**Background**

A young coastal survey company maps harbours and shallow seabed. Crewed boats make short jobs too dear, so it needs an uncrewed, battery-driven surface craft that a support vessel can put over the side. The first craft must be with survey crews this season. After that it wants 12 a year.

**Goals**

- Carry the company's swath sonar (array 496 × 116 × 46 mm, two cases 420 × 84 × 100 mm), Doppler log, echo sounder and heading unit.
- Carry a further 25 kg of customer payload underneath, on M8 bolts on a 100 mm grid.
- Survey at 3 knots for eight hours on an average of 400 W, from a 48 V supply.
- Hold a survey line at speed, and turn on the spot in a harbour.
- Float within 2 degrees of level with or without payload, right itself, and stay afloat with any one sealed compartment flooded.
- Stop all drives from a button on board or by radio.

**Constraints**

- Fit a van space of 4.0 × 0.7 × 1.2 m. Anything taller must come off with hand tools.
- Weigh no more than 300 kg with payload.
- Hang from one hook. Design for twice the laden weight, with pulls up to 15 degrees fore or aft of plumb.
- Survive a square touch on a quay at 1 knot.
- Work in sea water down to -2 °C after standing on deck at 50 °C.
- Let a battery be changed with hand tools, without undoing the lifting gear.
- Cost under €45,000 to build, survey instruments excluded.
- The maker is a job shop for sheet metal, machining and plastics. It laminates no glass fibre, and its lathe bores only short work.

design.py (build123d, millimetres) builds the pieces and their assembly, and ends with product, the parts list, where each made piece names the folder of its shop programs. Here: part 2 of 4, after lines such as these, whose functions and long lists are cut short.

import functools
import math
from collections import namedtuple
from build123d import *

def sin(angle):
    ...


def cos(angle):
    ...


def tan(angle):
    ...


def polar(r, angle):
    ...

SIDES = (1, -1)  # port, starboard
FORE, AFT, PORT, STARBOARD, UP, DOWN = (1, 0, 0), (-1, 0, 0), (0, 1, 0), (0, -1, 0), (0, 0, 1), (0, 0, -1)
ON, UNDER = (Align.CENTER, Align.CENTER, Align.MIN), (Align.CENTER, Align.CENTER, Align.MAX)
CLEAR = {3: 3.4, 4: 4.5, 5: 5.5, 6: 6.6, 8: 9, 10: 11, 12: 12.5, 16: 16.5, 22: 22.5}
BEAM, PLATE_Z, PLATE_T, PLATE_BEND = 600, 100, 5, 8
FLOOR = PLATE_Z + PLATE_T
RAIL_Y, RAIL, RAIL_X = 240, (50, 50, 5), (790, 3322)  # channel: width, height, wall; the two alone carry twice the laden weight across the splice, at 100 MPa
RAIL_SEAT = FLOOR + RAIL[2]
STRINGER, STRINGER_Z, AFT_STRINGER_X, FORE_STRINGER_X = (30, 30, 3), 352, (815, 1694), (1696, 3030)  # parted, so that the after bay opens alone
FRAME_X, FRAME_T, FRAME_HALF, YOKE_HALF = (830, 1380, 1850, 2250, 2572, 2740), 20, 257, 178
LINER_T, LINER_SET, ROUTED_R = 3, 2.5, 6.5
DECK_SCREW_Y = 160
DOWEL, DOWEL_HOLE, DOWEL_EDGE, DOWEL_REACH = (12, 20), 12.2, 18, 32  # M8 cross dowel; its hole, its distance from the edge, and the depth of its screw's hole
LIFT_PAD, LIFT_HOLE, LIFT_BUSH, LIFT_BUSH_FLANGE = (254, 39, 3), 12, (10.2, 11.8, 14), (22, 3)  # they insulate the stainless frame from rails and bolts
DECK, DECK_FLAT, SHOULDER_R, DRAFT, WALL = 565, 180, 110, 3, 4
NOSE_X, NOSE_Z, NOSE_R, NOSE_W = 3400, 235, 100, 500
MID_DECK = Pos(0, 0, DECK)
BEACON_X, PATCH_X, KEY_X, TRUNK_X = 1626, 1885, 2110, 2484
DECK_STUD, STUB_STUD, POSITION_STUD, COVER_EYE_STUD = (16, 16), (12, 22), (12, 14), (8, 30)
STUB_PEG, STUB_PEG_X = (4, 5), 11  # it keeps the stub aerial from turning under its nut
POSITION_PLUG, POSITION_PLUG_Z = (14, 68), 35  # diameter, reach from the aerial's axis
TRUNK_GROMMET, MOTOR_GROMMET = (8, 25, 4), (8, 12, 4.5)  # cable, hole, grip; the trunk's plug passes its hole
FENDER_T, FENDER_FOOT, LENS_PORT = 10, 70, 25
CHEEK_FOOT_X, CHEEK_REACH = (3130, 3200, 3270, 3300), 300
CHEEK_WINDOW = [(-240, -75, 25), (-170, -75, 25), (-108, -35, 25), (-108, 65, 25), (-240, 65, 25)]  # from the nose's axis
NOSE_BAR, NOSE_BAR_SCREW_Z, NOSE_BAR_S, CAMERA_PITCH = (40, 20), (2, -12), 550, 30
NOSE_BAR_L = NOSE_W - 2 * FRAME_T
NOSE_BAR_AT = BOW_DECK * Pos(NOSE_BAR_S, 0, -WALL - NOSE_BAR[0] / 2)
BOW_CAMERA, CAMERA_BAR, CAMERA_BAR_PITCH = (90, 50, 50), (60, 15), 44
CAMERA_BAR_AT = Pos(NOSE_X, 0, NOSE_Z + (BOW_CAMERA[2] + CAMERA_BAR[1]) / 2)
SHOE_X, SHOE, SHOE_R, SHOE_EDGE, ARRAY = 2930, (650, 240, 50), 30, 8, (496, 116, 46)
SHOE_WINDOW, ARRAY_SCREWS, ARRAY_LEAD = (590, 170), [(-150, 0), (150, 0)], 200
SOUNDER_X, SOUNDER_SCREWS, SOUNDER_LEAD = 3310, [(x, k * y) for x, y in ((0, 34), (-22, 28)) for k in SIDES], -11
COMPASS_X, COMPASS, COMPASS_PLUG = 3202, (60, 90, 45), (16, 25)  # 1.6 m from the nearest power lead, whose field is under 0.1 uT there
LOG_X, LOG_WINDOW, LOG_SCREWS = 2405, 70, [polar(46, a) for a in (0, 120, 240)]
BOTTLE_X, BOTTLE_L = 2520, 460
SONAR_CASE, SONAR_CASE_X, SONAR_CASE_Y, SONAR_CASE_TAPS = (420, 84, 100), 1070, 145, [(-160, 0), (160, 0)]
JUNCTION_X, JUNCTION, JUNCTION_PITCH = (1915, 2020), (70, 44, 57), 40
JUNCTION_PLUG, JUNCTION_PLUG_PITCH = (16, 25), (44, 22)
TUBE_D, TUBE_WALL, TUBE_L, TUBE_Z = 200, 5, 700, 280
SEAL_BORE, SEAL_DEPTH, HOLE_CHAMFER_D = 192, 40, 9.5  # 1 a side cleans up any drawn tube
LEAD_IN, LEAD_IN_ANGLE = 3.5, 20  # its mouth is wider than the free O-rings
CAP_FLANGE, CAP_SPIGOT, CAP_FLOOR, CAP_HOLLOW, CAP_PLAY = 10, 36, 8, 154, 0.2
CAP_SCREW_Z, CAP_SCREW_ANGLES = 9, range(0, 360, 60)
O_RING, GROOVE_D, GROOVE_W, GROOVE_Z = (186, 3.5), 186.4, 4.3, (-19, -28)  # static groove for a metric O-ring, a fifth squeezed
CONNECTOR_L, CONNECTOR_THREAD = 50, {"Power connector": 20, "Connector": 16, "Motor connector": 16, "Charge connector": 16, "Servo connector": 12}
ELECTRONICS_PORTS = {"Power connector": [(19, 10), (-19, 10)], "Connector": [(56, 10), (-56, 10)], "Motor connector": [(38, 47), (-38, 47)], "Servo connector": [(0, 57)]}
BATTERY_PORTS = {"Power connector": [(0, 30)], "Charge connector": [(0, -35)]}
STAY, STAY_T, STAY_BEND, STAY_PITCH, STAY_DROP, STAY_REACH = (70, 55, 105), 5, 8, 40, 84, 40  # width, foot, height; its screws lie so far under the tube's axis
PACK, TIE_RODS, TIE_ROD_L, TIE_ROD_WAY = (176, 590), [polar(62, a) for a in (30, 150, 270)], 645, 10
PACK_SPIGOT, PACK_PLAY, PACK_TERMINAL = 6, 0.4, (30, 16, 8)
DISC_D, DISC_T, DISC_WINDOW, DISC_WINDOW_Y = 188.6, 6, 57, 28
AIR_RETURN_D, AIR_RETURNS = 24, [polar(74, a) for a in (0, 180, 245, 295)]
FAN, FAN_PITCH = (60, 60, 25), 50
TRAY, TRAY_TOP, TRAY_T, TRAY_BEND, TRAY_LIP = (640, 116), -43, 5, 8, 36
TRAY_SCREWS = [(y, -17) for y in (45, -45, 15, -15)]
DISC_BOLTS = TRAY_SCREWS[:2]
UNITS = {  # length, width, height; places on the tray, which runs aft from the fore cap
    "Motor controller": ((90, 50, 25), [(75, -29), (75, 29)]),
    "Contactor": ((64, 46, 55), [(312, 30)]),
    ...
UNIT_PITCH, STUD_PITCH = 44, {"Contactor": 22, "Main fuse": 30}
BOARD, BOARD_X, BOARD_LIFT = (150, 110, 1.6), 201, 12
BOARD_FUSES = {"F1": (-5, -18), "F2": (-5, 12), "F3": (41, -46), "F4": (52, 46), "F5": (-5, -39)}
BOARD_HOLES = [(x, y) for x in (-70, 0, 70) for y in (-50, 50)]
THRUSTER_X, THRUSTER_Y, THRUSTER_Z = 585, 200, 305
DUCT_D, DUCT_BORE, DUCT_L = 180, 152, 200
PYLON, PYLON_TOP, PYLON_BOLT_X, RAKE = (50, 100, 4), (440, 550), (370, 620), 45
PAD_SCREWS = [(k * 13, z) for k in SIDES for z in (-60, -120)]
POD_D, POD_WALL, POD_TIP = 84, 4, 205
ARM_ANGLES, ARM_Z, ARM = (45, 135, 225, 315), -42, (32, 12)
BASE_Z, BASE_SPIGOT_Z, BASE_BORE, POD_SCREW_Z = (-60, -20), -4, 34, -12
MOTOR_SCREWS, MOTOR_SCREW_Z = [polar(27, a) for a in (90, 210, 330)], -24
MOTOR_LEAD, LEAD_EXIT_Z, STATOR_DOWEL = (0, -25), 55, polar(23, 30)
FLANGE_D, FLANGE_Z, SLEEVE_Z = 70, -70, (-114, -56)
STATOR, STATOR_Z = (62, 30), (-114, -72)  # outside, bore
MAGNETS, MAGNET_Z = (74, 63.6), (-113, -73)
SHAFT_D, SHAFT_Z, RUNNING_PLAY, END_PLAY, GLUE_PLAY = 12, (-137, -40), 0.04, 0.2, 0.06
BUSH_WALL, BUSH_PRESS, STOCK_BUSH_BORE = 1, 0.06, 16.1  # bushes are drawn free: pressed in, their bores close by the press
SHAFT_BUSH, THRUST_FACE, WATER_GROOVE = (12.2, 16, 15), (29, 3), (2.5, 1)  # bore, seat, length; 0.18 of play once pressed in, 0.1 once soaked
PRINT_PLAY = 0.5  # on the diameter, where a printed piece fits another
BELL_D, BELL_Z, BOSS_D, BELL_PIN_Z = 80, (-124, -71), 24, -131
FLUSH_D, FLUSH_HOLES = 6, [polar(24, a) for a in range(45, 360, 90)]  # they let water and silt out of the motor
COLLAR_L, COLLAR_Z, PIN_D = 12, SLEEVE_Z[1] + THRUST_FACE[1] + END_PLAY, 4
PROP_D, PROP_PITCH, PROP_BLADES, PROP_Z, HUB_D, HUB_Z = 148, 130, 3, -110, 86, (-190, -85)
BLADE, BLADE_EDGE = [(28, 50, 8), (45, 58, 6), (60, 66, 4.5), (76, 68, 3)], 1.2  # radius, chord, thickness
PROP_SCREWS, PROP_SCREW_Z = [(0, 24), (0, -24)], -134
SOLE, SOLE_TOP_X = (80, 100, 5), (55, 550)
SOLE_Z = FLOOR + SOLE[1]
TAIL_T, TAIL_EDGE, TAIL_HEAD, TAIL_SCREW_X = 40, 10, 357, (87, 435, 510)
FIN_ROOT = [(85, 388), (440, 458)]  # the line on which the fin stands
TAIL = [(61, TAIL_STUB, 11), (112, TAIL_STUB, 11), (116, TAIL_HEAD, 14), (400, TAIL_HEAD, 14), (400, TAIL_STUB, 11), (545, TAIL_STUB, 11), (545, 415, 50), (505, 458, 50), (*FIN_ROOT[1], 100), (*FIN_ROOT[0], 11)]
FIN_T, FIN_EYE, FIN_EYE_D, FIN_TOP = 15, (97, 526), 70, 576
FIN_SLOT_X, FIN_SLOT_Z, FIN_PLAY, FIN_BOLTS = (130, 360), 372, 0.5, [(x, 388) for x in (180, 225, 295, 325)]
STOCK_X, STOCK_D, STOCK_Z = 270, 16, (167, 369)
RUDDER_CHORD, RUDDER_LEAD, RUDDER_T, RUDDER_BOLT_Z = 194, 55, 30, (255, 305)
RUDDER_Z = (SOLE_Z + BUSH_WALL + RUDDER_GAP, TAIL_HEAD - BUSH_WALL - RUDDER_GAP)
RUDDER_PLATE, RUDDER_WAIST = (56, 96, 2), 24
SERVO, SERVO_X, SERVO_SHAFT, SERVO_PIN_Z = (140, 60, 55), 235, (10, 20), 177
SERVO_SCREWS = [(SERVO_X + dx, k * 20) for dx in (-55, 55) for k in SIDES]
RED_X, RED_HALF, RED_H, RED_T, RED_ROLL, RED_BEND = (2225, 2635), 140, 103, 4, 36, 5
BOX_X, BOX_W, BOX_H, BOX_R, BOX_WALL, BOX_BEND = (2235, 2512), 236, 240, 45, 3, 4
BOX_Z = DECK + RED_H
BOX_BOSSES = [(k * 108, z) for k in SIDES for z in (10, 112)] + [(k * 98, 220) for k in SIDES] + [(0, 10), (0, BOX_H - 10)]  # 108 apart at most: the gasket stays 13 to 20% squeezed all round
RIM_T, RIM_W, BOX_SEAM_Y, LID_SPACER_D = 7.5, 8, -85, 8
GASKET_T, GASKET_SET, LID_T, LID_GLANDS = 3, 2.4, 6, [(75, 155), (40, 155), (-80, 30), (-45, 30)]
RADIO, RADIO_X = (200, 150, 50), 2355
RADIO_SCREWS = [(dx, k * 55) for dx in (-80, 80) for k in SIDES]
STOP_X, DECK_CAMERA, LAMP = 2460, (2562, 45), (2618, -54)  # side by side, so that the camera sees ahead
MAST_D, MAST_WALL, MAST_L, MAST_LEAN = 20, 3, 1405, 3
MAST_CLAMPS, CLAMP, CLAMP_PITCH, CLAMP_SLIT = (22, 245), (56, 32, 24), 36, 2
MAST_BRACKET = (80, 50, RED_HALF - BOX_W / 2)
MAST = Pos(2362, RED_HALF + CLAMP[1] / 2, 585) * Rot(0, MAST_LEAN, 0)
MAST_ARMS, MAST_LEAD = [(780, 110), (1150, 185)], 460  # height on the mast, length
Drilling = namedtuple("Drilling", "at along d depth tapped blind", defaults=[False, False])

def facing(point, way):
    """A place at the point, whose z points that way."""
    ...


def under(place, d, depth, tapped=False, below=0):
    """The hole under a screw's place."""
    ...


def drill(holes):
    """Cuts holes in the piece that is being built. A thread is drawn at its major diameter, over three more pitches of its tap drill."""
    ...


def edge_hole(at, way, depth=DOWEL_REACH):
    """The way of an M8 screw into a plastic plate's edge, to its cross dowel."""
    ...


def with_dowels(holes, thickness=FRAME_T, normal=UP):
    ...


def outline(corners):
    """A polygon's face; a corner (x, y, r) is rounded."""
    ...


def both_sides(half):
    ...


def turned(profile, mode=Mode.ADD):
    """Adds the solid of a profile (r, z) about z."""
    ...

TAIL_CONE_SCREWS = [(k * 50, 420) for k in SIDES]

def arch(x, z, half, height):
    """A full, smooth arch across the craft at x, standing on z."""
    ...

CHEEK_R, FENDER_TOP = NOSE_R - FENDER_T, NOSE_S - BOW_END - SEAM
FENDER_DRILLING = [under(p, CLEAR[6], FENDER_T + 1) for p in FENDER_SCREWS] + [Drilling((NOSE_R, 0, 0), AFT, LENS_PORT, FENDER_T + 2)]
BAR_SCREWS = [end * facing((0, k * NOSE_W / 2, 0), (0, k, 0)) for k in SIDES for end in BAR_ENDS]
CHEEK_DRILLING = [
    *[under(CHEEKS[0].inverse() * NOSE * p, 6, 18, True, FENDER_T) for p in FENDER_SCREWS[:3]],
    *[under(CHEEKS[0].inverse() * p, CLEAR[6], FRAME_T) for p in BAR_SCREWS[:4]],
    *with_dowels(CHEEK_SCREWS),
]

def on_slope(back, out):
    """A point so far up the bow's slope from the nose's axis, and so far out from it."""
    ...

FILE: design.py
def make_nose_fender():
    with BuildPart() as fender:
        with BuildSketch(Plane.XZ):
            with BuildLine():
                for r in (NOSE_R, CHEEK_R):
                    ThreePointArc(on_slope(0, r), (r, 0), (0, -r))
                Polyline(on_slope(0, NOSE_R), on_slope(FENDER_TOP, NOSE_R), on_slope(FENDER_TOP, CHEEK_R), on_slope(0, CHEEK_R))
                Polyline((0, -NOSE_R), (-FENDER_FOOT, -NOSE_R), (-FENDER_FOOT, -CHEEK_R), (0, -CHEEK_R))
            make_face()
        extrude(amount=NOSE_W / 2, both=True)
        drill(FENDER_DRILLING)
    return fender.part


def make_nose_cheek():
    """Closes the nose's end, and stands in the rail as a closed frame: a touch on a quay at one knot (10 to 16 kN on the pair) gives 11 to 17 MPa."""
    sole, toe = RAIL_SEAT - NOSE_Z, RAIL_X[1] - NOSE_X
    with BuildPart() as cheek:
        with BuildSketch() as sketch:
            with BuildLine():
                ThreePointArc(on_slope(0, CHEEK_R), (CHEEK_R, 0), (0, -CHEEK_R))
                Polyline((0, -CHEEK_R), (toe, -CHEEK_R), (toe, sole), (-CHEEK_REACH, sole), (-CHEEK_REACH, 190), on_slope(FENDER_TOP, CHEEK_R), on_slope(0, CHEEK_R))
            make_face()
            fillet(sketch.vertices().sort_by_distance((toe, -CHEEK_R, 0))[0], ROUTED_R)
            add(outline(CHEEK_WINDOW), mode=Mode.SUBTRACT)
        extrude(amount=FRAME_T, dir=UP)
        drill(CHEEK_DRILLING)
    return cheek.part


NOSE_BAR_SCREWS = [edge_hole((0, k * DECK_SCREW_Y, NOSE_BAR[0] / 2), DOWN) for k in SIDES]
NOSE_BAR_DRILLING = [under(NOSE_BAR_AT.inverse() * p, 6, 18, True, FRAME_T) for p in BAR_SCREWS[:2] + BAR_SCREWS[4:6]] + with_dowels(NOSE_BAR_SCREWS, NOSE_BAR[1], FORE)
CAMERA_BAR_DRILLING = [
    *[under(CAMERA_BAR_AT.inverse() * p, 6, 18, True, FRAME_T) for p in BAR_SCREWS[2:4] + BAR_SCREWS[6:]],
    *[Drilling((0, k * CAMERA_PITCH / 2, CAMERA_BAR[1] / 2), DOWN, CLEAR[6], CAMERA_BAR[1]) for k in SIDES],
]


def make_nose_bar():
    with BuildPart() as bar:
        Box(NOSE_BAR[1], NOSE_BAR_L, NOSE_BAR[0])
        drill(NOSE_BAR_DRILLING)
    return bar.part


def make_camera_bar():
    """Ties the cheeks; the bow camera hangs under it."""
    with BuildPart() as bar:
        Box(CAMERA_BAR[0], NOSE_BAR_L, CAMERA_BAR[1])
        drill(CAMERA_BAR_DRILLING)
    return bar.part


# ---------------------------------------------------------------- housings

CAP_SCREWS = [Rot(0, 0, a) * facing((TUBE_D / 2, 0, -CAP_SCREW_Z), FORE) for a in CAP_SCREW_ANGLES]
TUBE_DRILLING = [Drilling((*polar(TUBE_D / 2 - TUBE_WALL, a), z), (*polar(1, a), 0), CLEAR[5], TUBE_WALL + 1) for z in (CAP_SCREW_Z, TUBE_L - CAP_SCREW_Z) for a in CAP_SCREW_ANGLES]
SPIGOT_R = (SEAL_BORE - CAP_PLAY) / 2
CAP_OUTSIDE = [(SPIGOT_R - 1, -CAP_SPIGOT), (SPIGOT_R, -CAP_SPIGOT + 3), (SPIGOT_R, 0), (TUBE_D / 2, 0), (TUBE_D / 2, CAP_FLANGE - 2), (TUBE_D / 2 - 2, CAP_FLANGE)]
CAP_MOUTH = [(CAP_HOLLOW / 2 + 0.5, -CAP_SPIGOT), (CAP_HOLLOW / 2, -CAP_SPIGOT + 0.5)]
STAY_TAPS = [(k * STAY_PITCH / 2, -STAY_DROP) for k in SIDES]
# Four blind holes in each cap's face take the handle that draws it, and two of them the stay.
CAP_DRILLING = [under(p, 5, 10, True, TUBE_D / 2 - SPIGOT_R) for p in CAP_SCREWS] + [Drilling((x, k * y, CAP_FLANGE), DOWN, 6, 13, True) for x, y in STAY_TAPS for k in SIDES]


def port_drilling(ports):
    return [Drilling((x, y, CAP_FLANGE), DOWN, CONNECTOR_THREAD[name], CAP_FLANGE + CAP_FLOOR + 3, True) for name, spots in ports.items() for x, y in spots]


BLANK_CAP_DRILLING = CAP_DRILLING + [Drilling((0, 0, CAP_FLANGE), DOWN, 16, CAP_FLANGE + 3, True)]
BATTERY_CAP_DRILLING = CAP_DRILLING + port_drilling(BATTERY_PORTS) + [Drilling((x, y, -CAP_FLOOR), UP, 6, 11, True) for x, y in TIE_RODS]
ELECTRONICS_CAP_DRILLING = CAP_DRILLING + port_drilling(ELECTRONICS_PORTS) + [Drilling((x, y, -CAP_FLOOR), UP, 5, 11, True) for x, y in TRAY_SCREWS]
SEAL_SEAT = [(SEAL_BORE / 2 + LEAD_IN * tan(LEAD_IN_ANGLE), 0), (SEAL_BORE / 2, LEAD_IN), (SEAL_BORE / 2, SEAL_DEPTH)]
SEAL_SEATS = [SEAL_SEAT, [(r, TUBE_L - z) for r, z in SEAL_SEAT]]


def make_housing_tube():
    """Both ends are milled and ground for the caps' O-rings, as the tube is too long to be bored on the lathe."""
    with BuildPart() as tube:
        after, fore = SEAL_SEATS
        turned([(TUBE_D / 2, 0), *after, *[(TUBE_D / 2 - TUBE_WALL, z) for z in (SEAL_DEPTH, TUBE_L - SEAL_DEPTH)], *fore[::-1], (TUBE_D / 2, TUBE_L)])
        drill(TUBE_DRILLING)
        with Locations(*[facing(hole.at, hole.along) for hole in TUBE_DRILLING]):  # chamfered inside, so that the O-rings pass uncut
            Cone(HOLE_CHAMFER_D / 2, 0, HOLE_CHAMFER_D / 2, align=ON, mode=Mode.SUBTRACT)
    return tube.part


def end_cap(holes, floor=CAP_FLOOR):
    """z points out of the tube, from its end face."""
    with BuildPart() as cap:
        turned([*CAP_OUTSIDE, (0, CAP_FLANGE), (0, -floor), (CAP_HOLLOW / 2, -floor), *CAP_MOUTH[::-1]])
        with BuildSketch(Plane.XZ):
            with Locations(*[(GROOVE_D / 2, z) for z in GROOVE_Z]):
                Rectangle(SPIGOT_R - GROOVE_D / 2 + 1, GROOVE_W, align=(Align.MIN, Align.CENTER))
        revolve(axis=Axis.Z, mode=Mode.SUBTRACT)
        drill(holes)
    return cap.part


def make_battery_cap():
    return end_cap(BATTERY_CAP_DRILLING)


def make_electronics_cap():
    """It carries the tray and every connector, so that the whole is wired on the bench and slides in as one."""
    return end_cap(ELECTRONICS_CAP_DRILLING)


def make_blank_cap():
    """Closes each tube's far end; no lead goes to it."""
    return end_cap(BLANK_CAP_DRILLING, 0)


STAY_SCREW_Z = TUBE_Z - STAY_DROP - FLOOR


def make_housing_stay():
    """Bolts a housing's end to the bottom plate, against sliding and turning; y points away from the housing."""
    (width, foot, height), t = STAY, STAY_T
    with BuildPart() as stay:
        extrude(Plane.YZ * outline([(0, 0, STAY_BEND + t), (foot, 0), (foot, t), (t, t, STAY_BEND), (t, height), (0, height)]), width / 2, both=True)
        drill([Drilling((x, y, z), way, CLEAR[6], t) for x, _ in STAY_TAPS for y, z, way in ((STAY_REACH, 0, UP), (0, STAY_SCREW_Z, PORT))])
    return stay.part


FAN_TAPS = [(j * FAN_PITCH / 2, k * FAN_PITCH / 2) for j in SIDES for k in SIDES]


def make_support_disc():
    """Centres the free end of a pack or of the tray in its tube. Its window takes the pack's spigot, or passes the fan's air."""
    with BuildPart() as disc:
        with BuildSketch():
            Circle(DISC_D / 2)
            with Locations((0, DISC_WINDOW_Y)):
                Circle(DISC_WINDOW / 2, mode=Mode.SUBTRACT)
                with Locations(*FAN_TAPS):
                    Circle(CLEAR[4] / 2, mode=Mode.SUBTRACT)
            for spots, d in ((TIE_RODS, CLEAR[6]), (DISC_BOLTS, CLEAR[5]), (AIR_RETURNS, AIR_RETURN_D)):
                with Locations(*spots):
                    Circle(d / 2, mode=Mode.SUBTRACT)
        extrude(amount=DISC_T)
    return disc.part


UNIT_SCREWS = [(x + k * UNIT_PITCH / 2, y) for _, spots in UNITS.values() for x, y in spots for k in SIDES]
TRAY_HOLES = [(x, y, CLEAR[4]) for x, y in UNIT_SCREWS] + [(BOARD_X + x, y, CLEAR[3]) for x, y in BOARD_HOLES]


def make_tray():
    """Carries the electronics on thermal paste. Its lip leads the controllers' heat into the wetted cap; the fan takes the rest to the wetted tube."""
    (length, width), t = TRAY, TRAY_T
    section = [(0, TRAY_LIP), (0, -t, TRAY_BEND + t), (length, -t, TRAY_BEND + t), (length, TRAY_LIP), (length - t, TRAY_LIP), (length - t, 0, TRAY_BEND), (t, 0, TRAY_BEND), (t, TRAY_LIP)]
    with BuildPart() as tray:
        extrude(Plane.XZ * outline(section), width / 2, both=True)
        drill([Drilling((x, y, 0), DOWN, d, t) for x, y, d in TRAY_HOLES] + [Drilling((0, y, z - TRAY_TOP), FORE, CLEAR[5], length) for y, z in TRAY_SCREWS])
    return tray.part


def make_power_board():
    with BuildPart() as board:
        with BuildSketch():
            Rectangle(*BOARD[:2])
            with Locations(*BOARD_HOLES):
                Circle(1.6, mode=Mode.SUBTRACT)
            with Locations(*BOARD_FUSES.values()):  # for the fuse holders' pegs
                Circle(1.2, mode=Mode.SUBTRACT)
        extrude(amount=BOARD[2])
    return board.part


# ---------------------------------------------------------------- thrusters

PAD_DROP = THRUSTER_Z - FLOOR - PYLON[1]
ARM_SCREWS = [Rot(0, 0, a) * facing((DUCT_D / 2 - 4, 0, ARM_Z), FORE) for a in ARM_ANGLES]
POD_SCREWS = [facing((k * POD_D / 2, 0, POD_SCREW_Z), (k, 0, 0)) for k in SIDES]
TAPPING_PILOT = 3.3


def make_duct():
    outer, inner = DUCT_D / 2, DUCT_BORE / 2
    with BuildPart() as duct:
        with BuildSketch(Plane.XZ):
            with BuildLine():
                Spline((outer, -25), (outer - 1.5, -6), (outer - 6, 0), (inner + 3, -8), (inner, -25), tangents=[(0, 1), (0, -1)])
                Polyline((inner, -25), (inner, -DUCT_L + 30), (inner + 2, -DUCT_L), (inner + 6, -DUCT_L))
                TangentArc((outer, -130), (inner + 6, -DUCT_L), tangent=(0, -1))
                Line((outer, -130), (outer, -25))
            make_face()
        revolve(axis=Axis.Z)
        extrude(Plane.YZ * outline([(-inner - 4, -28), (-PAD_DROP, -45), (-PAD_DROP, -135), (-inner - 4, -160)]), PYLON[0] / 2, both=True)  # mounting pad
        drill([Drilling((x, -PAD_DROP, z), (0, 1, 0), 7, 14) for x, z in PAD_SCREWS])  # for M6 heat-set inserts
        drill([under(p, CLEAR[4], 12) for p in ARM_SCREWS] + [under(p, 9.5, 5, below=-5) for p in ARM_SCREWS])
    return duct.part


def make_stator_base():
    """Holds the motor in the duct on four streamlined arms"""
    with BuildPart() as base:
        with BuildSketch(*[Plane(origin=(0, 0, ARM_Z), x_dir=UP, z_dir=(*polar(1, a), 0)) for a in ARM_ANGLES]):
            Ellipse(ARM[0] / 2, ARM[1] / 2)
        extrude(amount=DUCT_D / 2)
        Cylinder((DUCT_BORE - PRINT_PLAY) / 2, DUCT_L, mode=Mode.INTERSECT)
        spigot = (POD_D - PRINT_PLAY) / 2 - POD_WALL
        turned([(0, BASE_Z[0]), (POD_D / 2, BASE_Z[0]), (POD_D / 2, BASE_Z[1]), (spigot, BASE_Z[1]), (spigot, BASE_SPIGOT_Z - 1), (spigot - 1, BASE_SPIGOT_Z), (0, BASE_SPIGOT_Z)])
        drill([Drilling((x, y, BASE_Z[0]), UP, d, 60) for x, y, d in [(0, 0, BASE_BORE), (*MOTOR_LEAD, 10), *[(*p, CLEAR[5]) for p in MOTOR_SCREWS]]])
        drill([Drilling((x, y, MOTOR_SCREW_Z), UP, 11, 30) for x, y in MOTOR_SCREWS])
        drill([under(p, TAPPING_PILOT, 25) for p in ARM_SCREWS] + [under(p, TAPPING_PILOT, 19) for p in POD_SCREWS])
    return base.part


def make_nose_cone():
    """The thruster's long fairing, flooded, over the potted splice of its leads."""
    outer, inner, shoulder = POD_D / 2, POD_D / 2 - POD_WALL, POD_TIP - 70
    with BuildPart() as cone:
        with BuildSketch(Plane.XZ):
            with BuildLine():
                for r, tip in ((outer, POD_TIP), (inner, POD_TIP - POD_WALL)):
                    Bezier((r, shoulder), (r, tip - 20), (r / 2, tip), (3, tip))
                Line((3, POD_TIP), (3, POD_TIP - POD_WALL))
                Polyline((outer, shoulder), (outer, BASE_Z[1]), (inner, BASE_Z[1]), (inner, shoulder))
            make_face()
        revolve(axis=Axis.Z)
        drill([under(p, CLEAR[4], POD_WALL + 1) for p in POD_SCREWS] + [Drilling((outer, 0, LEAD_EXIT_Z), AFT, MOTOR_GROMMET[1], 2 * POD_WALL)])
    return cone.part


BUSH_SEAT, STATOR_SEAT, PILOT_R = SHAFT_BUSH[1], (STATOR[1] - GLUE_PLAY) / 2, (BASE_BORE - PRINT_PLAY) / 2
SLEEVE_AFT = [(STATOR_SEAT - 0.5, SLEEVE_Z[0]), (STATOR_SEAT, SLEEVE_Z[0] + 1), (STATOR_SEAT, STATOR_Z[1]), (18, STATOR_Z[1]), (18, FLANGE_Z), (FLANGE_D / 2 - 0.5, FLANGE_Z), (FLANGE_D / 2, FLANGE_Z + 0.5)]
SLEEVE_FORE = [(PILOT_R - 0.5, SLEEVE_Z[1]), (PILOT_R, SLEEVE_Z[1] - 0.5), (PILOT_R, BASE_Z[0]), (FLANGE_D / 2 - 0.5, BASE_Z[0]), (FLANGE_D / 2, BASE_Z[0] - 0.5)]
BEARING_TUBE_DRILLING = [Drilling((x, y, BASE_Z[0]), DOWN, 5, 12, True) for x, y in MOTOR_SCREWS] + [Drilling((*MOTOR_LEAD, BASE_Z[0]), DOWN, 10, 10), Drilling((*STATOR_DOWEL, BASE_Z[0]), DOWN, 3, 10)]


def bore(d, z0, z1, lead=0.5):
    """A through bore's profile with a lead-in at both mouths, from z0 to z1."""
    step = math.copysign(lead, z1 - z0)
    return [(d / 2 + lead, z0), (d / 2, z0 + step), (d / 2, z1 - step), (d / 2 + lead, z1)]


def rod(d, z0, z1, lead=0.5):
    """A plain diameter's profile, chamfered at both ends."""
    return [(d / 2 - lead, z0), (d / 2, z0 + lead), (d / 2, z1 - lead), (d / 2 - lead, z1)]


def make_bearing_tube():
    with BuildPart() as tube:
        turned(SLEEVE_AFT + SLEEVE_FORE[::-1] + bore(BUSH_SEAT, *SLEEVE_Z[::-1]))
        drill(BEARING_TUBE_DRILLING)
    return tube.part


BUSH_END, BUSH_R = THRUST_FACE[1] - SHAFT_BUSH[2], (BUSH_SEAT + BUSH_PRESS) / 2
BUSH_OUTSIDE = [(BUSH_R - 0.5, BUSH_END), (BUSH_R, BUSH_END + 1), (BUSH_R, 0), (THRUST_FACE[0] / 2, 0), (THRUST_FACE[0] / 2, THRUST_FACE[1])]


def make_shaft_bush():
    """A water-lubricated bearing, whose grooved flange takes full thrust at 0.5 MPa from stainless steel"""
    with BuildPart() as bush:
        turned(BUSH_OUTSIDE + [(SHAFT_BUSH[0] / 2, THRUST_FACE[1])] + bore(SHAFT_BUSH[0], THRUST_FACE[1], BUSH_END)[2:])
        with Locations((0, 0, THRUST_FACE[1])):
            with PolarLocations(0, 2, angular_range=180):
                Box(2 * THRUST_FACE[0], *WATER_GROOVE, align=UNDER, mode=Mode.SUBTRACT)
    return bush.part


def cross_hole(outside, z, d=PIN_D):
    return Drilling((0, -outside / 2, z), PORT, d, outside)


BELL_FLOOR, MAGNET_SEAT = SLEEVE_Z[0] - THRUST_FACE[1] - END_PLAY, (MAGNETS[0] + GLUE_PLAY) / 2
BELL_OUTSIDE = [(BOSS_D / 2 - 0.5, SHAFT_Z[0]), (BOSS_D / 2, SHAFT_Z[0] + 0.5), (BOSS_D / 2, BELL_Z[0]), (BELL_D / 2 - 1, BELL_Z[0]), (BELL_D / 2, BELL_Z[0] + 1), (BELL_D / 2, BELL_Z[1])]
BELL_INSIDE = [(MAGNET_SEAT + 0.5, BELL_Z[1]), (MAGNET_SEAT, BELL_Z[1] - 1), (MAGNET_SEAT, MAGNET_Z[0]), (MAGNET_SEAT - 3, MAGNET_Z[0]), (MAGNET_SEAT - 3, BELL_FLOOR)]
BELL_DRILLING = [Drilling((-BOSS_D / 2, 0, BELL_PIN_Z), FORE, PIN_D, BOSS_D)] + [Drilling((x, y, BELL_Z[0]), UP, 4, 9, True) for x, y in PROP_SCREWS] + [Drilling((x, y, BELL_Z[0]), UP, FLUSH_D, 8) for x, y in FLUSH_HOLES]
SHAFT_DRILLING = [Drilling((-SHAFT_D / 2, 0, BELL_PIN_Z), FORE, PIN_D, SHAFT_D), cross_hole(SHAFT_D, COLLAR_Z + COLLAR_L / 2)]
COLLAR_DRILLING = [cross_hole(BOSS_D, COLLAR_L / 2)]


def make_rotor_bell():
    with BuildPart() as bell:
        turned(BELL_OUTSIDE + BELL_INSIDE + [(SHAFT_D / 2, BELL_FLOOR)] + bore(SHAFT_D, BELL_FLOOR, SHAFT_Z[0])[2:])
        drill(BELL_DRILLING)
    return bell.part


def make_propeller_shaft():
    with BuildPart() as shaft:
        turned([(0, SHAFT_Z[0]), *rod(SHAFT_D - RUNNING_PLAY, *SHAFT_Z), (0, SHAFT_Z[1])])
        drill(SHAFT_DRILLING)
    return shaft.part


def make_thrust_collar():
    with BuildPart() as collar:
        turned(rod(BOSS_D, 0, COLLAR_L) + bore(SHAFT_D, COLLAR_L, 0))
        drill(COLLAR_DRILLING)
    return collar.part


def blade_section(radius, chord, thickness, hand):
    lead = math.degrees(math.atan(PROP_PITCH / (2 * math.pi * radius)))
    with BuildSketch(Plane(origin=(radius, 0, PROP_Z), x_dir=(0, cos(lead), hand * sin(lead)), z_dir=FORE)) as sketch:
        with BuildLine():
            for k in SIDES:
                ThreePointArc((k * chord / 2, k * BLADE_EDGE / 2), (0, k * thickness / 2), (-k * chord / 2, k * BLADE_EDGE / 2))
                Line((-k * chord / 2, k * BLADE_EDGE / 2), (-k * chord / 2, -k * BLADE_EDGE / 2))
        make_face()
    return sketch.sketch.face()

def propeller(hand):
    """Constant pitch; the cupped hub slides over the rotor bell"""
    hub, cup = HUB_D / 2, (BELL_D + PRINT_PLAY) / 2
    with BuildPart() as blade:
        loft([blade_section(*row, hand) for row in BLADE])
        Cylinder(PROP_D / 2, 2 * DUCT_L, rotation=(0, 0, 180), mode=Mode.INTERSECT)
    with BuildPart() as prop:
        with BuildSketch(Plane.XZ):
            with BuildLine():
                Polyline((6, HUB_Z[0]), (0, HUB_Z[0]), (0, HUB_Z[1]), (hub, HUB_Z[1]), (hub, PROP_SCREW_Z))
                Bezier((hub, PROP_SCREW_Z), (hub, PROP_SCREW_Z - 22), (20, HUB_Z[0] + 6), (6, HUB_Z[0]))
            make_face()
        revolve(axis=Axis.Z)
        with PolarLocations(0, PROP_BLADES, start_angle=60):
            add(blade.part)
        turned([(0, HUB_Z[1]), (cup + 0.8, HUB_Z[1]), (cup, HUB_Z[1] - 0.8), (cup, BELL_Z[0]), (BOSS_D / 2 + 1, BELL_Z[0]), (BOSS_D / 2 + 1, SHAFT_Z[0] - 2), (0, SHAFT_Z[0] - 2)], Mode.SUBTRACT)
        drill([Drilling((x, y, PROP_SCREW_Z), way, d, depth) for x, y in PROP_SCREWS for way, d, depth in ((UP, CLEAR[4], 11), (DOWN, 10, 60))])
        drill([Drilling((x, y, BELL_Z[0]), DOWN, FLUSH_D, 60) for x, y in FLUSH_HOLES])
    return prop.part


def make_port_propeller():
    return propeller(-1)


def make_starboard_propeller():
    return propeller(1)


def raked_box(size, top, rakes, holes):
    """A length of box section along x that stands on z = 0, its ends raked back to the given top."""
    width, height, wall = size
    with BuildPart() as box:
        extrude(Plane.XZ * outline([(top[0] - height * tan(rakes[0]), 0), (top[1] + height * tan(rakes[1]), 0), (top[1], height), (top[0], height)]), width / 2, both=True)
        with Locations((top[0], 0, height / 2)):
            Box(2 * THRUSTER_X + 2 * height, width - 2 * wall, height - 2 * wall, mode=Mode.SUBTRACT)
        drill(holes)
    return box.part


PYLON_DRILLING = [
    *[Drilling((x, 0, 0), UP, CLEAR[8], PYLON[2]) for x in PYLON_BOLT_X],
    *[Drilling((THRUSTER_X + z, y, PYLON[1]), DOWN, CLEAR[6], PYLON[2]) for y, z in PAD_SCREWS],
    *[Drilling((THRUSTER_X + z, y, 0), UP, 12, PYLON[2]) for y, z in PAD_SCREWS],  # ways for the driver
]


def make_pylon():
    return raked_box(PYLON, PYLON_TOP, (RAKE, RAKE), PYLON_DRILLING)


# ---------------------------------------------------------------- tail

STOCK_SEAT = STOCK_D + 2 * BUSH_WALL
SOLE_DRILLING = [
    *[Drilling((x, y, 0), UP, CLEAR[6], SOLE[2]) for x, y in SERVO_SCREWS],
    Drilling((PYLON_BOLT_X[1], 0, 0), UP, CLEAR[8], SOLE[2]),
    *[Drilling((x, 0, SOLE[1]), DOWN, CLEAR[8], SOLE[2]) for x in TAIL_SCREW_X],
    *[Drilling((x, 0, 0), UP, 16, SOLE[2]) for x in TAIL_SCREW_X],  # ways for the driver
    Drilling((STOCK_X, SOLE[0] / 2, SERVO_PIN_Z - FLOOR), STARBOARD, 16, SOLE[2]),  # way for the pin punch
    Drilling((STOCK_X, 0, SOLE[1]), DOWN, STOCK_SEAT, SOLE[2]),
]
TAIL_DRILLING = [
    *[Drilling((x, SOLE_Z, TAIL_T / 2), (0, 1, 0), 8, 28, True) for x in TAIL_SCREW_X],
    *[Drilling((x, z, TAIL_T), DOWN, CLEAR[8], TAIL_T) for x, z in FIN_BOLTS],
    Drilling((STOCK_X, TAIL_HEAD, TAIL_T / 2), (0, 1, 0), STOCK_SEAT, 72),
]
FIN_DRILLING = [Drilling((x, z, FIN_T), DOWN, CLEAR[8], FIN_T) for x, z in FIN_BOLTS]


def make_tail_sole():
    """Carries the tail frame and shelters the rudder servo."""
    return raked_box(SOLE, SOLE_TOP_X, (0, RAKE), SOLE_DRILLING)


def fin_slot():
    with BuildSketch() as sketch:
        with Locations((sum(FIN_SLOT_X) / 2, 0)):
            SlotOverall(FIN_SLOT_X[1] - FIN_SLOT_X[0], FIN_T + FIN_PLAY)
    return sketch.sketch.face()


def make_tail_frame():
    with BuildPart() as frame:
        extrude(outline(TAIL), TAIL_T)
        fillet(frame.faces().filter_by(Plane.XY).edges(), TAIL_EDGE)
        split(bisect_by=Plane.ZX.offset(SOLE_Z))
        extrude(Plane(origin=(0, FIN_SLOT_Z, TAIL_T / 2), x_dir=FORE, z_dir=(0, 1, 0)) * fin_slot(), 100, mode=Mode.SUBTRACT)
        drill(TAIL_DRILLING)
    return frame.part


def make_fin():
    (x0, z0), (x1, z1) = FIN_ROOT
    root = lambda x, r: (x, z0 + 0.3 + (x - x0) * (z1 - z0) / (x1 - x0), r)
    tongue = (FIN_SLOT_X[0] + 17, FIN_SLOT_X[1] - 17)
    with BuildPart() as fin:
        with BuildSketch():
            add(outline([root(88, 3), root(tongue[0], ROUTED_R), (tongue[0], FIN_SLOT_Z, 3), (tongue[1], FIN_SLOT_Z, 3), root(tongue[1], ROUTED_R), root(430, 2), (180, FIN_TOP, 60), (28, FIN_TOP, 50)]))
            with Locations(FIN_EYE):
                Circle(FIN_EYE_D / 2, mode=Mode.SUBTRACT)
        extrude(amount=FIN_T)
        drill(FIN_DRILLING)
    return fin.part


TAIL_CONE = [(548, 28, 52), (640, 70, 57), (730, 125, 80), (FRAME_X[0] - FRAME_T / 2, 158, 108)]  # x, half width, height over the stringers' seat
TAIL_CONE_WALL, TAIL_CONE_WEB = 3, 12


def make_tail_cone():
    front = TAIL_CONE[-1][0]
    with BuildPart() as room:
        loft([arch(x, STRINGER_Z - 1, half - TAIL_CONE_WALL - 1, height - TAIL_CONE_WALL + 1) for x, half, height in TAIL_CONE])
        with Locations((front, 0, TUBE_Z + TUBE_D / 2 + 10)):  # a web for the screws stays over the housing
            Box(2 * TAIL_CONE_WEB, BEAM, 100, align=ON, mode=Mode.SUBTRACT)
    with BuildPart() as cone:
        loft([arch(x, STRINGER_Z, half, height) for x, half, height in TAIL_CONE])
        add(room.part, mode=Mode.SUBTRACT)
        drill([Drilling((front, y, z), AFT, 6, TAIL_CONE_WEB) for y, z in TAIL_CONE_SCREWS])  # for M5 heat-set inserts
    return cone.part


def make_rudder():
    """A balanced blade of NACA section, with a seat for a plate on each side."""
    naca = lambda u: 5 * RUDDER_T * (0.2969 * math.sqrt(u) - 0.126 * u - 0.3516 * u**2 + 0.2843 * u**3 - 0.1015 * u**4) + 0.7 * u
    side = [(RUDDER_LEAD - u * RUDDER_CHORD, naca(u)) for u in (1, 0.8, 0.6, 0.45, 0.3, 0.2, 0.1, 0.05, 0.015)]
    with BuildPart() as blade:
        with BuildSketch(Plane.XY.offset(RUDDER_Z[0])):
            with BuildLine():
                foil = Spline(*side, (RUDDER_LEAD, 0), *[(x, -y) for x, y in side[::-1]])
                Line(foil @ 1, foil @ 0)
            make_face()
            Circle((STOCK_D + PRINT_PLAY) / 2, mode=Mode.SUBTRACT)
        extrude(amount=RUDDER_Z[1] - RUDDER_Z[0], dir=UP)
        with Locations(*[(0, k * (RUDDER_WAIST / 2 + 5), sum(RUDDER_BOLT_Z) / 2) for k in SIDES]):
            Box(RUDDER_PLATE[0] + 1, 10, RUDDER_PLATE[1] + 1, mode=Mode.SUBTRACT)
        drill([cross_hole(RUDDER_WAIST, z, CLEAR[5]) for z in RUDDER_BOLT_Z])
    return blade.part


def make_rudder_plate():
    with BuildPart() as plate:
        with BuildSketch():
            RectangleRounded(*RUDDER_PLATE[:2], 4)
            with GridLocations(0, RUDDER_BOLT_Z[1] - RUDDER_BOLT_Z[0], 1, 2):
                Circle(CLEAR[5] / 2, mode=Mode.SUBTRACT)
        extrude(amount=RUDDER_PLATE[2])
    return plate.part


STOCK_SOCKET = (SERVO_SHAFT[0] + 0.1, SERVO_SHAFT[1])
STOCK_DRILLING = [cross_hole(STOCK_D, SERVO_PIN_Z)] + [cross_hole(STOCK_D, z, 5.1) for z in RUDDER_BOLT_Z]


def make_rudder_stock():
    with BuildPart() as stock:
        socket = bore(STOCK_SOCKET[0], *STOCK_Z)[1::-1]
        turned([(0, STOCK_Z[0] + STOCK_SOCKET[1]), (STOCK_SOCKET[0] / 2, STOCK_Z[0] + STOCK_SOCKET[1]), *socket, *rod(STOCK_D - RUNNING_PLAY, *STOCK_Z), (0, STOCK_Z[1])])
        drill(STOCK_DRILLING)
    return stock.part


# ---------------------------------------------------------------- deck unit and mast

TOP_SCREWS = [(x, y + k * CAMERA_PITCH / 2) for x, y in (DECK_CAMERA, LAMP) for k in SIDES]
RED_HOLES = [(RADIO_X + x, y, CLEAR[6]) for x, y in RADIO_SCREWS] + [(x, y, CLEAR[6]) for x, y in TOP_SCREWS] + [(TRUNK_X, 0, 30)]
CLAMP_BOLTS = [MAST * facing((k * CLAMP_PITCH / 2, CLAMP[1] / 2, z), PORT) for z in MAST_CLAMPS for k in SIDES]
RED_SIDE_DRILLING = [under(MID_DECK.inverse() * p, CLEAR[6], RED_T, below=CLAMP[1]) for p in CLAMP_BOLTS[:2]]
BOX = Pos(BOX_X[0], 0, BOX_Z)
BOX_SHELL = (BOX_WALL, BOX_X[1] - BOX_X[0] - RIM_T)
BOX_FLOOR_HOLES = [(RADIO_X + x - BOX_X[0], y, CLEAR[6]) for x, y in RADIO_SCREWS] + [(TRUNK_X - BOX_X[0], 0, CLEAR[16])]
RIM_DRILLING = [Drilling((y, z, RIM_T), DOWN, 5, RIM_T + 2, True) for y, z in BOX_BOSSES]


def make_red_base():
    t = RED_T
    half = [(RED_HALF, RED_H, RED_ROLL + t), (RED_HALF, t, RED_BEND), (DECK_FLAT, t), (DECK_FLAT, 0), (RED_HALF - t, 0, RED_BEND + t), (RED_HALF - t, RED_H - t, RED_ROLL)]
    with BuildPart() as base:
        extrude(Plane.YZ.offset(RED_X[0]) * outline(both_sides(half)), RED_X[1] - RED_X[0])
        drill([Drilling((x, y, RED_H), DOWN, d, t) for x, y, d in RED_HOLES] + [Drilling((x, k * DECK_SCREW_Y, 0), UP, CLEAR[8], t) for x in FRAME_X[3:5] for k in SIDES])
        drill(RED_SIDE_DRILLING)
    return base.part


def box_face(inset=0):
    """The deck box from the front."""
    return outline(both_sides([(BOX_W / 2 - inset, inset, max(BOX_BEND + BOX_WALL - inset, BOX_BEND)), (BOX_W / 2 - inset, BOX_H - inset, BOX_R - inset)]))


def rim_face():
    """The land of the gasket, with a boss at each screw."""
    with BuildSketch() as mouth:
        add(box_face(RIM_W))
        with Locations(*BOX_BOSSES):
            Circle(10, mode=Mode.SUBTRACT)
    with BuildSketch() as sketch:
        add(box_face())
        add(mouth.sketch, mode=Mode.SUBTRACT)
    return sketch.sketch.face()


def make_deck_box():
    """One sheet, wrapped and welded tight to itself, its back and its rim; each hole has a seal."""
    with BuildPart() as box:
        with BuildSketch(Plane.YZ.offset(BOX_SHELL[0])):
            add(box_face())
            add(box_face(BOX_WALL), mode=Mode.SUBTRACT)
        extrude(amount=BOX_SHELL[1] - BOX_SHELL[0])
        drill([Drilling((x, y, 0), UP, d, BOX_WALL) for x, y, d in BOX_FLOOR_HOLES] + [Drilling((STOP_X - BOX_X[0], 0, BOX_H), DOWN, CLEAR[22], BOX_WALL)])
    return box.part


def make_box_back():
    with BuildPart() as back:
        extrude(box_face(), BOX_WALL)
    return back.part


def make_box_rim():
    with BuildPart() as rim:
        extrude(rim_face(), RIM_T)
        drill(RIM_DRILLING)
    return rim.part


def make_mast_bracket():
    """Welded to the box by its legs, so that the mast's bolts pierce no wall"""
    (width, length, height), t = MAST_BRACKET, BOX_WALL
    with BuildPart() as bracket:
        extrude(Plane.XZ * outline(both_sides([(width / 2, 0, BOX_BEND + t), (width / 2, height), (width / 2 - t, height), (width / 2 - t, t, BOX_BEND)])), length / 2, both=True)
        drill([Drilling((k * CLAMP_PITCH / 2, 0, 0), UP, CLEAR[6], t) for k in SIDES])
    return bracket.part


def make_box_gasket():
    with BuildPart() as gasket:
        with BuildSketch():
            add(rim_face())
            with Locations(*BOX_BOSSES):
                Circle(LID_SPACER_D / 2 + 0.2, mode=Mode.SUBTRACT)
        extrude(amount=GASKET_T)
    return gasket.part


def make_box_lid():
    with BuildPart() as lid:
        extrude(box_face(), LID_T)
        drill([Drilling((y, z, 0), UP, CLEAR[5], LID_T) for y, z in BOX_BOSSES] + [Drilling((y, z, 0), UP, CLEAR[16], LID_T) for y, z in LID_GLANDS])
    return lid.part


MAST_DRILLING = [Drilling((-MAST_D / 2, 0, z), FORE, CLEAR[6], MAST_D) for z, _ in MAST_ARMS]


def make_mast():
    with BuildPart() as mast:
        with BuildSketch():
            Circle(MAST_D / 2)
            Circle(MAST_D / 2 - MAST_WALL, mode=Mode.SUBTRACT)
        extrude(amount=MAST_L)
        drill(MAST_DRILLING)
    return mast.part


def make_mast_clamp():
    """A slit collar: the bolts that hold it draw it shut"""
    with BuildPart() as clamp:
        with BuildSketch():
            RectangleRounded(*CLAMP[:2], 4)
            Circle(MAST_D / 2 + 0.05, mode=Mode.SUBTRACT)
            Rectangle(CLAMP[0], CLAMP_SLIT, align=(Align.MIN, Align.CENTER), mode=Mode.SUBTRACT)
        extrude(amount=CLAMP[2] / 2, both=True)
        drill([Drilling((k * CLAMP_PITCH / 2, CLAMP[1] / 2, 0), STARBOARD, CLEAR[6], CLAMP[1]) for k in SIDES])
    return clamp.part


# ---------------------------------------------------------------- bought parts

CAP_HEAD = {3: (5.5, 2.5), 4: (7, 3), 5: (8.5, 4), 6: (10, 5), 8: (13, 6), 10: (16, 8)}  # ISO 4762: head, key
BUTTON_HEAD = {4: (7.6, 2.5), 5: (9.5, 3), 6: (10.5, 4), 8: (14, 5), 10: (17.5, 6)}  # ISO 7380: head, key
LOCK_NUT = {5: (8, 4.7, 6.2), 6: (10, 5.2, 7), 8: (13, 6.8, 9.2), 10: (16, 8.4, 11.4)}  # ISO 7040: flats, hexagon, height
THIN_NUT = {12: (18, 6), 16: (24, 8), 22: (28, 5)}  # flats, height
WASHER = {4: (4.3, 9, 0.8), 5: (5.3, 10, 1), 6: (6.4, 12, 1.6), 8: (8.4, 16, 1.6), 10: (10.5, 20, 2)}  # ISO 7089: bore, outside, thickness


def hexagon(flats, z0, z1, mode=Mode.ADD):
    with BuildSketch(Plane.XY.offset(z0)) as sketch:
        RegularPolygon(flats / 2, 6, major_radius=False)
    extrude(sketch.sketch, z1 - z0, mode=mode)


def shank(d, length):
    return [(d / 2, 0), (d / 2, 0.5 - length), (d / 2 - 0.5, -length), (0, -length)]


def make_cap_screw(d, length):
    head, key = CAP_HEAD[d]
    with BuildPart() as screw:
        turned([(0, d), (0.45 * head, d), (head / 2, 0.9 * d), (head / 2, 0), *shank(d, length)])
        hexagon(key, 0.45 * d, d, Mode.SUBTRACT)
    return screw.part


def make_button_screw(d, length):
    (head, key), high = BUTTON_HEAD[d], 0.55 * d
    with BuildPart() as screw:
        turned([(0, high), (0.22 * head, high), (0.42 * head, 0.6 * high, 0.5 * d), (head / 2, 0.15 * high), (head / 2, 0), *shank(d, length)])
        hexagon(key, 0.35 * high, high, Mode.SUBTRACT)
    return screw.part


def make_tapping_screw(d, length):
    with BuildPart() as screw:
        turned([(0, 3), (4, 3, 1.8), (4, 0), *shank(d, length)])
        with Locations(Pos(0, 0, 3), Pos(0, 0, 3) * Rot(0, 0, 90)):
            Box(4, 0.9, 3.6, mode=Mode.SUBTRACT)
    return screw.part


def make_lock_nut(d):
    flats, hexagon_h, height = LOCK_NUT[d]
    with BuildPart() as nut:
        hexagon(flats, 0, hexagon_h)
        Cylinder(0.45 * flats, height, align=ON)
        Hole(d / 2)
    return nut.part


def make_thin_nut(d):
    with BuildPart() as nut:
        hexagon(THIN_NUT[d][0], 0, THIN_NUT[d][1])
        Hole(d / 2)
    return nut.part


def make_sleeve(inside, outside, length, align=ON):
    """A washer, bonded seal, heat-set insert or spring pin."""
    with BuildPart() as sleeve:
        Cylinder(outside / 2, length, align=align)
        Hole(inside / 2)
    return sleeve.part


def make_standoff():
    with BuildPart() as standoff:
        hexagon(5.5, 0, BOARD_LIFT)
        Hole(1.5)
    return standoff.part


def make_cross_dowel():
    with BuildPart() as dowel:
        Cylinder(DOWEL[0] / 2, DOWEL[1], rotation=(0, 0, 90))
        drill([Drilling((-DOWEL[0] / 2, 0, 0), FORE, 8, DOWEL[0])])
        with Locations((0, 0, DOWEL[1] / 2)):
            Box(DOWEL[0], 1.6, 2, align=UNDER, mode=Mode.SUBTRACT)
    return dowel.part


def make_stock_bush(length=12):
    """Its flange lies on z = 0, and its sleeve runs down into the seat."""
    inside, outside, flange = STOCK_BUSH_BORE / 2, (STOCK_SEAT + BUSH_PRESS) / 2, STOCK_D / 2 + 4
    with BuildPart() as bush:
        turned([(inside, BUSH_WALL), (flange, BUSH_WALL), (flange, 0), (outside, 0), (outside, BUSH_WALL - length), (inside, BUSH_WALL - length)])
    return bush.part


def make_lifting_bush():
    """Its flange lies on z = 0, and its sleeve runs down through the foot into the pad."""
    (inside, outside, length), (flange, thick) = LIFT_BUSH, LIFT_BUSH_FLANGE
    with BuildPart() as bush:
        turned([(inside / 2, thick), (flange / 2, thick), (flange / 2, 0), (outside / 2, 0), (outside / 2, -length), (inside / 2, -length)])
    return bush.part


def make_o_ring(inside, cord):
    with BuildPart() as ring:
        Torus((inside + cord) / 2, cord / 2)
    return ring.part


def make_grommet(lead, hole, grip):
    """Its outer lip lies on z = 0."""
    lip, thick = hole / 2 + 1.2, 2
    with BuildPart() as grommet:
        turned([(lead / 2, thick), (lip, thick, 1), (lip, 0), (hole / 2, 0), (hole / 2, -grip), (lip, -grip), (hole / 2, -grip - thick), (lead / 2, -grip - thick)])
    return grommet.part


def make_stator():
    """Twelve wound and potted teeth."""
    with BuildPart() as stator:
        turned(rod(STATOR[0], *STATOR_Z, 2) + bore(STATOR[1], *STATOR_Z[::-1]))
        with BuildSketch(Plane.XY.offset(STATOR_Z[0])):
            with PolarLocations(STATOR[0] / 2, 12, start_angle=15):
                Rectangle(8, 2.5)
        extrude(amount=STATOR_Z[1] - STATOR_Z[0], mode=Mode.SUBTRACT)
        drill([Drilling((*STATOR_DOWEL, STATOR_Z[1]), DOWN, 3.1, 6)])
    return stator.part


def make_magnet_ring():
    """Fourteen coated magnets in a flux ring."""
    with BuildPart() as ring:
        turned(rod(MAGNETS[0], *MAGNET_Z) + [(MAGNETS[1] / 2, z) for z in MAGNET_Z[::-1]])
        with BuildSketch(Plane.XY.offset(MAGNET_Z[0])):
            with PolarLocations(MAGNETS[1] / 2, 14):
                Rectangle(5, 2)
        extrude(amount=MAGNET_Z[1] - MAGNET_Z[0], mode=Mode.SUBTRACT)
    return ring.part


def case(size, taps, d, radius=6):
    """Adds a unit's rounded case on z = 0, with tapped holes in its underside."""
    with BuildPart() as body:
        Box(*size, align=ON)
        fillet(body.edges().filter_by(Axis.Z), radius)
        chamfer(body.edges().group_by(Axis.Z)[-1], radius / 4)
    add(body.part)
    if taps:
        drill([Drilling((x, y, 0), UP, d, TAP_DEPTH[d]) for x, y in taps])


TAP_DEPTH = {4: 9, 5: 11, 6: 13, 8: 23}
UNIT_TAPS = [(k * UNIT_PITCH / 2, 0) for k in SIDES]
CAMERA_TAPS = [(0, k * CAMERA_PITCH / 2) for k in SIDES]
JUNCTION_TAPS = [(k * JUNCTION_PITCH / 2, 0) for k in SIDES]
SERVO_TAPS = [(x - SERVO_X, y) for x, y in SERVO_SCREWS]
SOCKET_H = 6


def make_module(size, taps=UNIT_TAPS, d=4):
    """A cased electronic unit with cooling ribs, and a row of keyed sockets at each end of its top."""
    length, width, height = size
    with BuildPart() as module:
        case(size, taps, d, 4)
        with Locations((0, 0, height)):
            with GridLocations(0, width / 6, 1, 5):
                Box(length - 40, width / 14, 6, mode=Mode.SUBTRACT)
            with GridLocations(length - 18, 0, 2, 1):
                Box(10, width - 12, SOCKET_H, align=ON)
    return module.part


def power_studs(name):
    """Adds a unit's two studs, with their nuts and ring lugs."""
    with Locations(*[(k * STUD_PITCH[name] / 2, 0, UNITS[name][0][2]) for k in SIDES]):
        Cylinder(6, 10, align=UNDER)


def make_contactor():
    length, width, height = UNITS["Contactor"][0]
    with BuildPart() as contactor:
        case((length, width, 12), UNIT_TAPS, 4)
        with Locations((0, 0, 12)):
            Cylinder(width / 2 - 2, height - 22, align=ON)
        power_studs("Contactor")
    return contactor.part


def make_main_fuse():
    length, width, height = UNITS["Main fuse"][0]
    with BuildPart() as holder:
        case((length, width, height - 10), UNIT_TAPS, 4)
        with Locations((0, 0, height - 10)):
            Box(16, 12, 7, align=ON)
        power_studs("Main fuse")
    return holder.part


def make_fan():
    with BuildPart() as fan:
        case(FAN, FAN_TAPS, 4, 4)
        with BuildSketch():
            Circle(DISC_WINDOW / 2)
            Circle(13, mode=Mode.SUBTRACT)
            with PolarLocations(DISC_WINDOW / 4 + 6, 7):
                Rectangle(DISC_WINDOW / 2, 2, mode=Mode.SUBTRACT)
        extrude(amount=FAN[2], mode=Mode.SUBTRACT)
    return fan.part


def make_battery_pack():
    """Built to order by a pack maker: seven cased cell modules behind a management board. Its spigots sit in the cap and in the support disc."""
    (diameter, length), spigot = PACK, (CAP_HOLLOW - PACK_PLAY) / 2
    with BuildPart() as pack:
        turned([(0, 0), (spigot - 6, 0), (spigot - 6, PACK_SPIGOT), (spigot - 1, PACK_SPIGOT), (spigot, PACK_SPIGOT - 1), (spigot, 0), (diameter / 2, 0), (diameter / 2, -length), (0, -length)])
        with BuildSketch(*[Plane.XY.offset(-length + 78 * k) for k in range(1, 8)]):
            Circle(diameter / 2)
            Circle(diameter / 2 - 6, mode=Mode.SUBTRACT)
        extrude(amount=4, mode=Mode.SUBTRACT)
        with Locations((0, DISC_WINDOW_Y, -length)):
            Cylinder((DISC_WINDOW - PACK_PLAY) / 2, PACK_SPIGOT, align=UNDER)
        chamfer(pack.edges().group_by(Axis.Z)[0], 1)
        Box(*PACK_TERMINAL, align=ON)
        drill([Drilling((x, y, 0), DOWN, TIE_ROD_WAY, length) for x, y in TIE_RODS])
    return pack.part


CONNECTOR_FLATS, CONNECTOR_STEM = {12: 19, 16: 22, 20: 27}, 20


def make_connector(name):
    """A bulkhead connector with its mated plug and locking sleeve."""
    d = CONNECTOR_THREAD[name]
    with BuildPart() as connector:
        turned([(0, CONNECTOR_L), *[(d / 2 + r, z) for r, z in ((-2, CONNECTOR_L), (0, 36), (3, 35), (3, 12), (1, 11), (1, 0))], *shank(d, CONNECTOR_STEM)])
        hexagon(CONNECTOR_FLATS[d], 0, 8)
    return connector.part


def make_vacuum_port():
    with BuildPart() as port:
        turned([(0, 16), (7, 16), (8, 15), (9, 0), *shank(16, 20)])
        hexagon(22, 0, 8)
    return port.part


def make_gland():
    with BuildPart() as gland:
        turned([(0, 25), (7.5, 25), (10.5, 20), (10.5, 6), (7.6, 5.5), (7.6, 0), *shank(16, 15)])
        hexagon(20, 0, 3.5)
        drill([Drilling((0, 0, 25), DOWN, 9, 40)])
    return gland.part


def make_servo_case():
    with BuildPart() as servo:
        case(SERVO, SERVO_TAPS, 6, 8)
        drill([Drilling((STOCK_X - SERVO_X, 0, SERVO[2]), DOWN, SERVO_SHAFT[0] + RUNNING_PLAY, 20)])
        with Locations(facing((SERVO[0] / 2, 0, 28), FORE)):
            Cylinder(9, 25, align=ON)
    return servo.part


def make_servo_shaft():
    top = FLOOR + SOLE[2] + SERVO[2]
    with BuildPart() as shaft:
        turned([(0, top - 20), *rod(SERVO_SHAFT[0], top - 20, top + SERVO_SHAFT[1]), (0, top + SERVO_SHAFT[1])])
        drill([cross_hole(SERVO_SHAFT[0], SERVO_PIN_Z)])
    return shaft.part


def make_sonar_array():
    with BuildPart() as array:
        case(ARRAY, ARRAY_SCREWS, 8, 12)
        with Locations((ARRAY_LEAD, 0, 0)):
            Cylinder(10, 35, align=UNDER)
    return array.part


BOTTLE_PLUGS, LOG_PLUG = [(45, 0), (0, 45), (-45, 25), (-45, -25), (0, -45)], (-62, -20)  # on its fore end; on its after end


def make_junction_bottle():
    with BuildPart() as bottle:
        turned([(0, 0), *rod(TUBE_D, 0, BOTTLE_L, 6), (0, BOTTLE_L)])
        with Locations(*[(x, y, BOTTLE_L) for x, y in BOTTLE_PLUGS]):
            Cylinder(10, 35, align=ON)
        with Locations(LOG_PLUG):
            Cylinder(10, 35, align=UNDER)
        drill([Drilling((x, y, 0), UP, 6, TAP_DEPTH[6]) for x, y in STAY_TAPS])
    return bottle.part


def make_sonar_case():
    with BuildPart() as sonar:
        case(SONAR_CASE, SONAR_CASE_TAPS, 8, 12)
        with Locations(*[facing((SONAR_CASE[0] / 2, 0, z), FORE) for z in (47, 73)]):
            Cylinder(10, 35, align=ON)
    return sonar.part


def make_doppler_log():
    with BuildPart() as log:
        turned([(0, -PLATE_T), (LOG_WINDOW / 2 - 1, -PLATE_T), (LOG_WINDOW / 2 - 1, 0), (55, 0), (55, 30), (50, 35), (50, 190, 10), (9, 190), (9, 215), (0, 215)])
        drill([Drilling((x, y, 0), UP, 6, TAP_DEPTH[6]) for x, y in LOG_SCREWS])
    return log.part


def make_echo_sounder():
    """z points down from the plate."""
    with BuildPart() as sounder:
        turned([(0, 0), (48, 0), (48, 48), (44, 52), (44, PLATE_Z, 5), (0, PLATE_Z)])
        with Locations(facing((-40, 0, 64), AFT)):  # temperature probe
            Cylinder(9, 55, align=ON)
        with Locations((SOUNDER_LEAD, 0, 0)):
            Cylinder(8, 25, align=UNDER)
        drill([Drilling((x, y, 0), UP, 6, TAP_DEPTH[6]) for x, y in SOUNDER_SCREWS])
    return sounder.part


def make_compass():
    with BuildPart() as compass:
        case(COMPASS, CAMERA_TAPS, 6)
        with Locations((0, 0, COMPASS[2])):
            Cylinder(COMPASS_PLUG[0] / 2, COMPASS_PLUG[1], align=ON)
    return compass.part


def make_bow_camera():
    with BuildPart() as camera:
        case(BOW_CAMERA, CAMERA_TAPS, 6)
        with Locations(facing((45, 0, 25), FORE)):
            Cylinder(20, 38, align=ON)
            Cylinder(LENS_PORT / 2 - 1, 44, align=ON)
    return camera.part


def make_deck_camera():
    with BuildPart() as camera:
        case((66, 100, 134), CAMERA_TAPS, 6, 10)
        with Locations(facing((33, 0, 95), FORE), *[facing((0, k * 50, 95), (0, k, 0)) for k in SIDES]):
            Cylinder(18, 5, align=ON)
    return camera.part


def make_deck_lamp():
    with BuildPart() as lamp:
        case((30, 50, 30), CAMERA_TAPS, 6, 4)
        with Locations((14, 0, 26)):
            Box(62, 84, 96, align=ON)
        fillet(lamp.edges().filter_by(Axis.X).group_by(SortBy.LENGTH)[-1], 8)
        drill([Drilling((45, 0, 74), AFT, 64, 3)])
    return lamp.part


def make_junction_box(rows=SIDES):
    """With its mated wet plugs, which a hand reaches from the open side."""
    with BuildPart() as box:
        case(JUNCTION, JUNCTION_TAPS, 5)
        with Locations(*[(0, k * JUNCTION_PLUG_PITCH[1] / 2, JUNCTION[2]) for k in rows]):
            with GridLocations(JUNCTION_PLUG_PITCH[0], 0, 2, 1):
                Cylinder(JUNCTION_PLUG[0] / 2, JUNCTION_PLUG[1], align=ON)
    return box.part


def make_charging_socket():
    """Its capped receptacle faces outboard, under the port cover's edge"""
    with BuildPart() as box:
        add(make_junction_box([1]))
        with Locations(facing((0, -JUNCTION[1] / 2, JUNCTION[2] / 2), STARBOARD)):
            Cylinder(18, 24, align=ON)
    return box.part


def make_stud_fitting(profile, d, length):
    """A round fitting (r, z from its top down to its seat) on a threaded stud."""
    with BuildPart() as fitting:
        turned([*profile, *shank(d, length)])
    return fitting.part


BEACON = [(0, 82), (27, 82, 26), (27, 22), (29, 20), (29, 0)]
STUB_AERIAL = [(0, 85), (5, 85, 4), (5, 58), (15, 54), (15, 0)]
POSITION_AERIAL = [(0, 98), (50, 98, 14), (50, 20, 6), (22, 10), (22, 0)]
KEY_SWITCH = [(0, 30), (6, 30, 3), (6, 8), (14, 6), (14, 0)]
STOP_BUTTON = [(0, 40), (18, 40, 7), (18, 20), (13, 18), (13, 6), (16, 5), (16, 0)]
WATER_PROBE = [(0, 80), (14, 80, 4), (14, 58), (8, 56), (8, 46), (14, 44), (14, 0)]


def make_stub_aerial():
    with BuildPart() as aerial:
        add(make_stud_fitting(STUB_AERIAL, *STUB_STUD))
        with Locations((STUB_PEG_X, 0, 0)):
            Cylinder(STUB_PEG[0] / 2, STUB_PEG[1], align=UNDER)
    return aerial.part


def make_position_aerial():
    """With its coaxial socket and mated plug on the after side."""
    with BuildPart() as aerial:
        add(make_stud_fitting(POSITION_AERIAL, *POSITION_STUD))
        with Locations(facing((0, 0, POSITION_PLUG_Z), AFT)):
            Cylinder(POSITION_PLUG[0] / 2, POSITION_PLUG[1], align=ON)
    return aerial.part
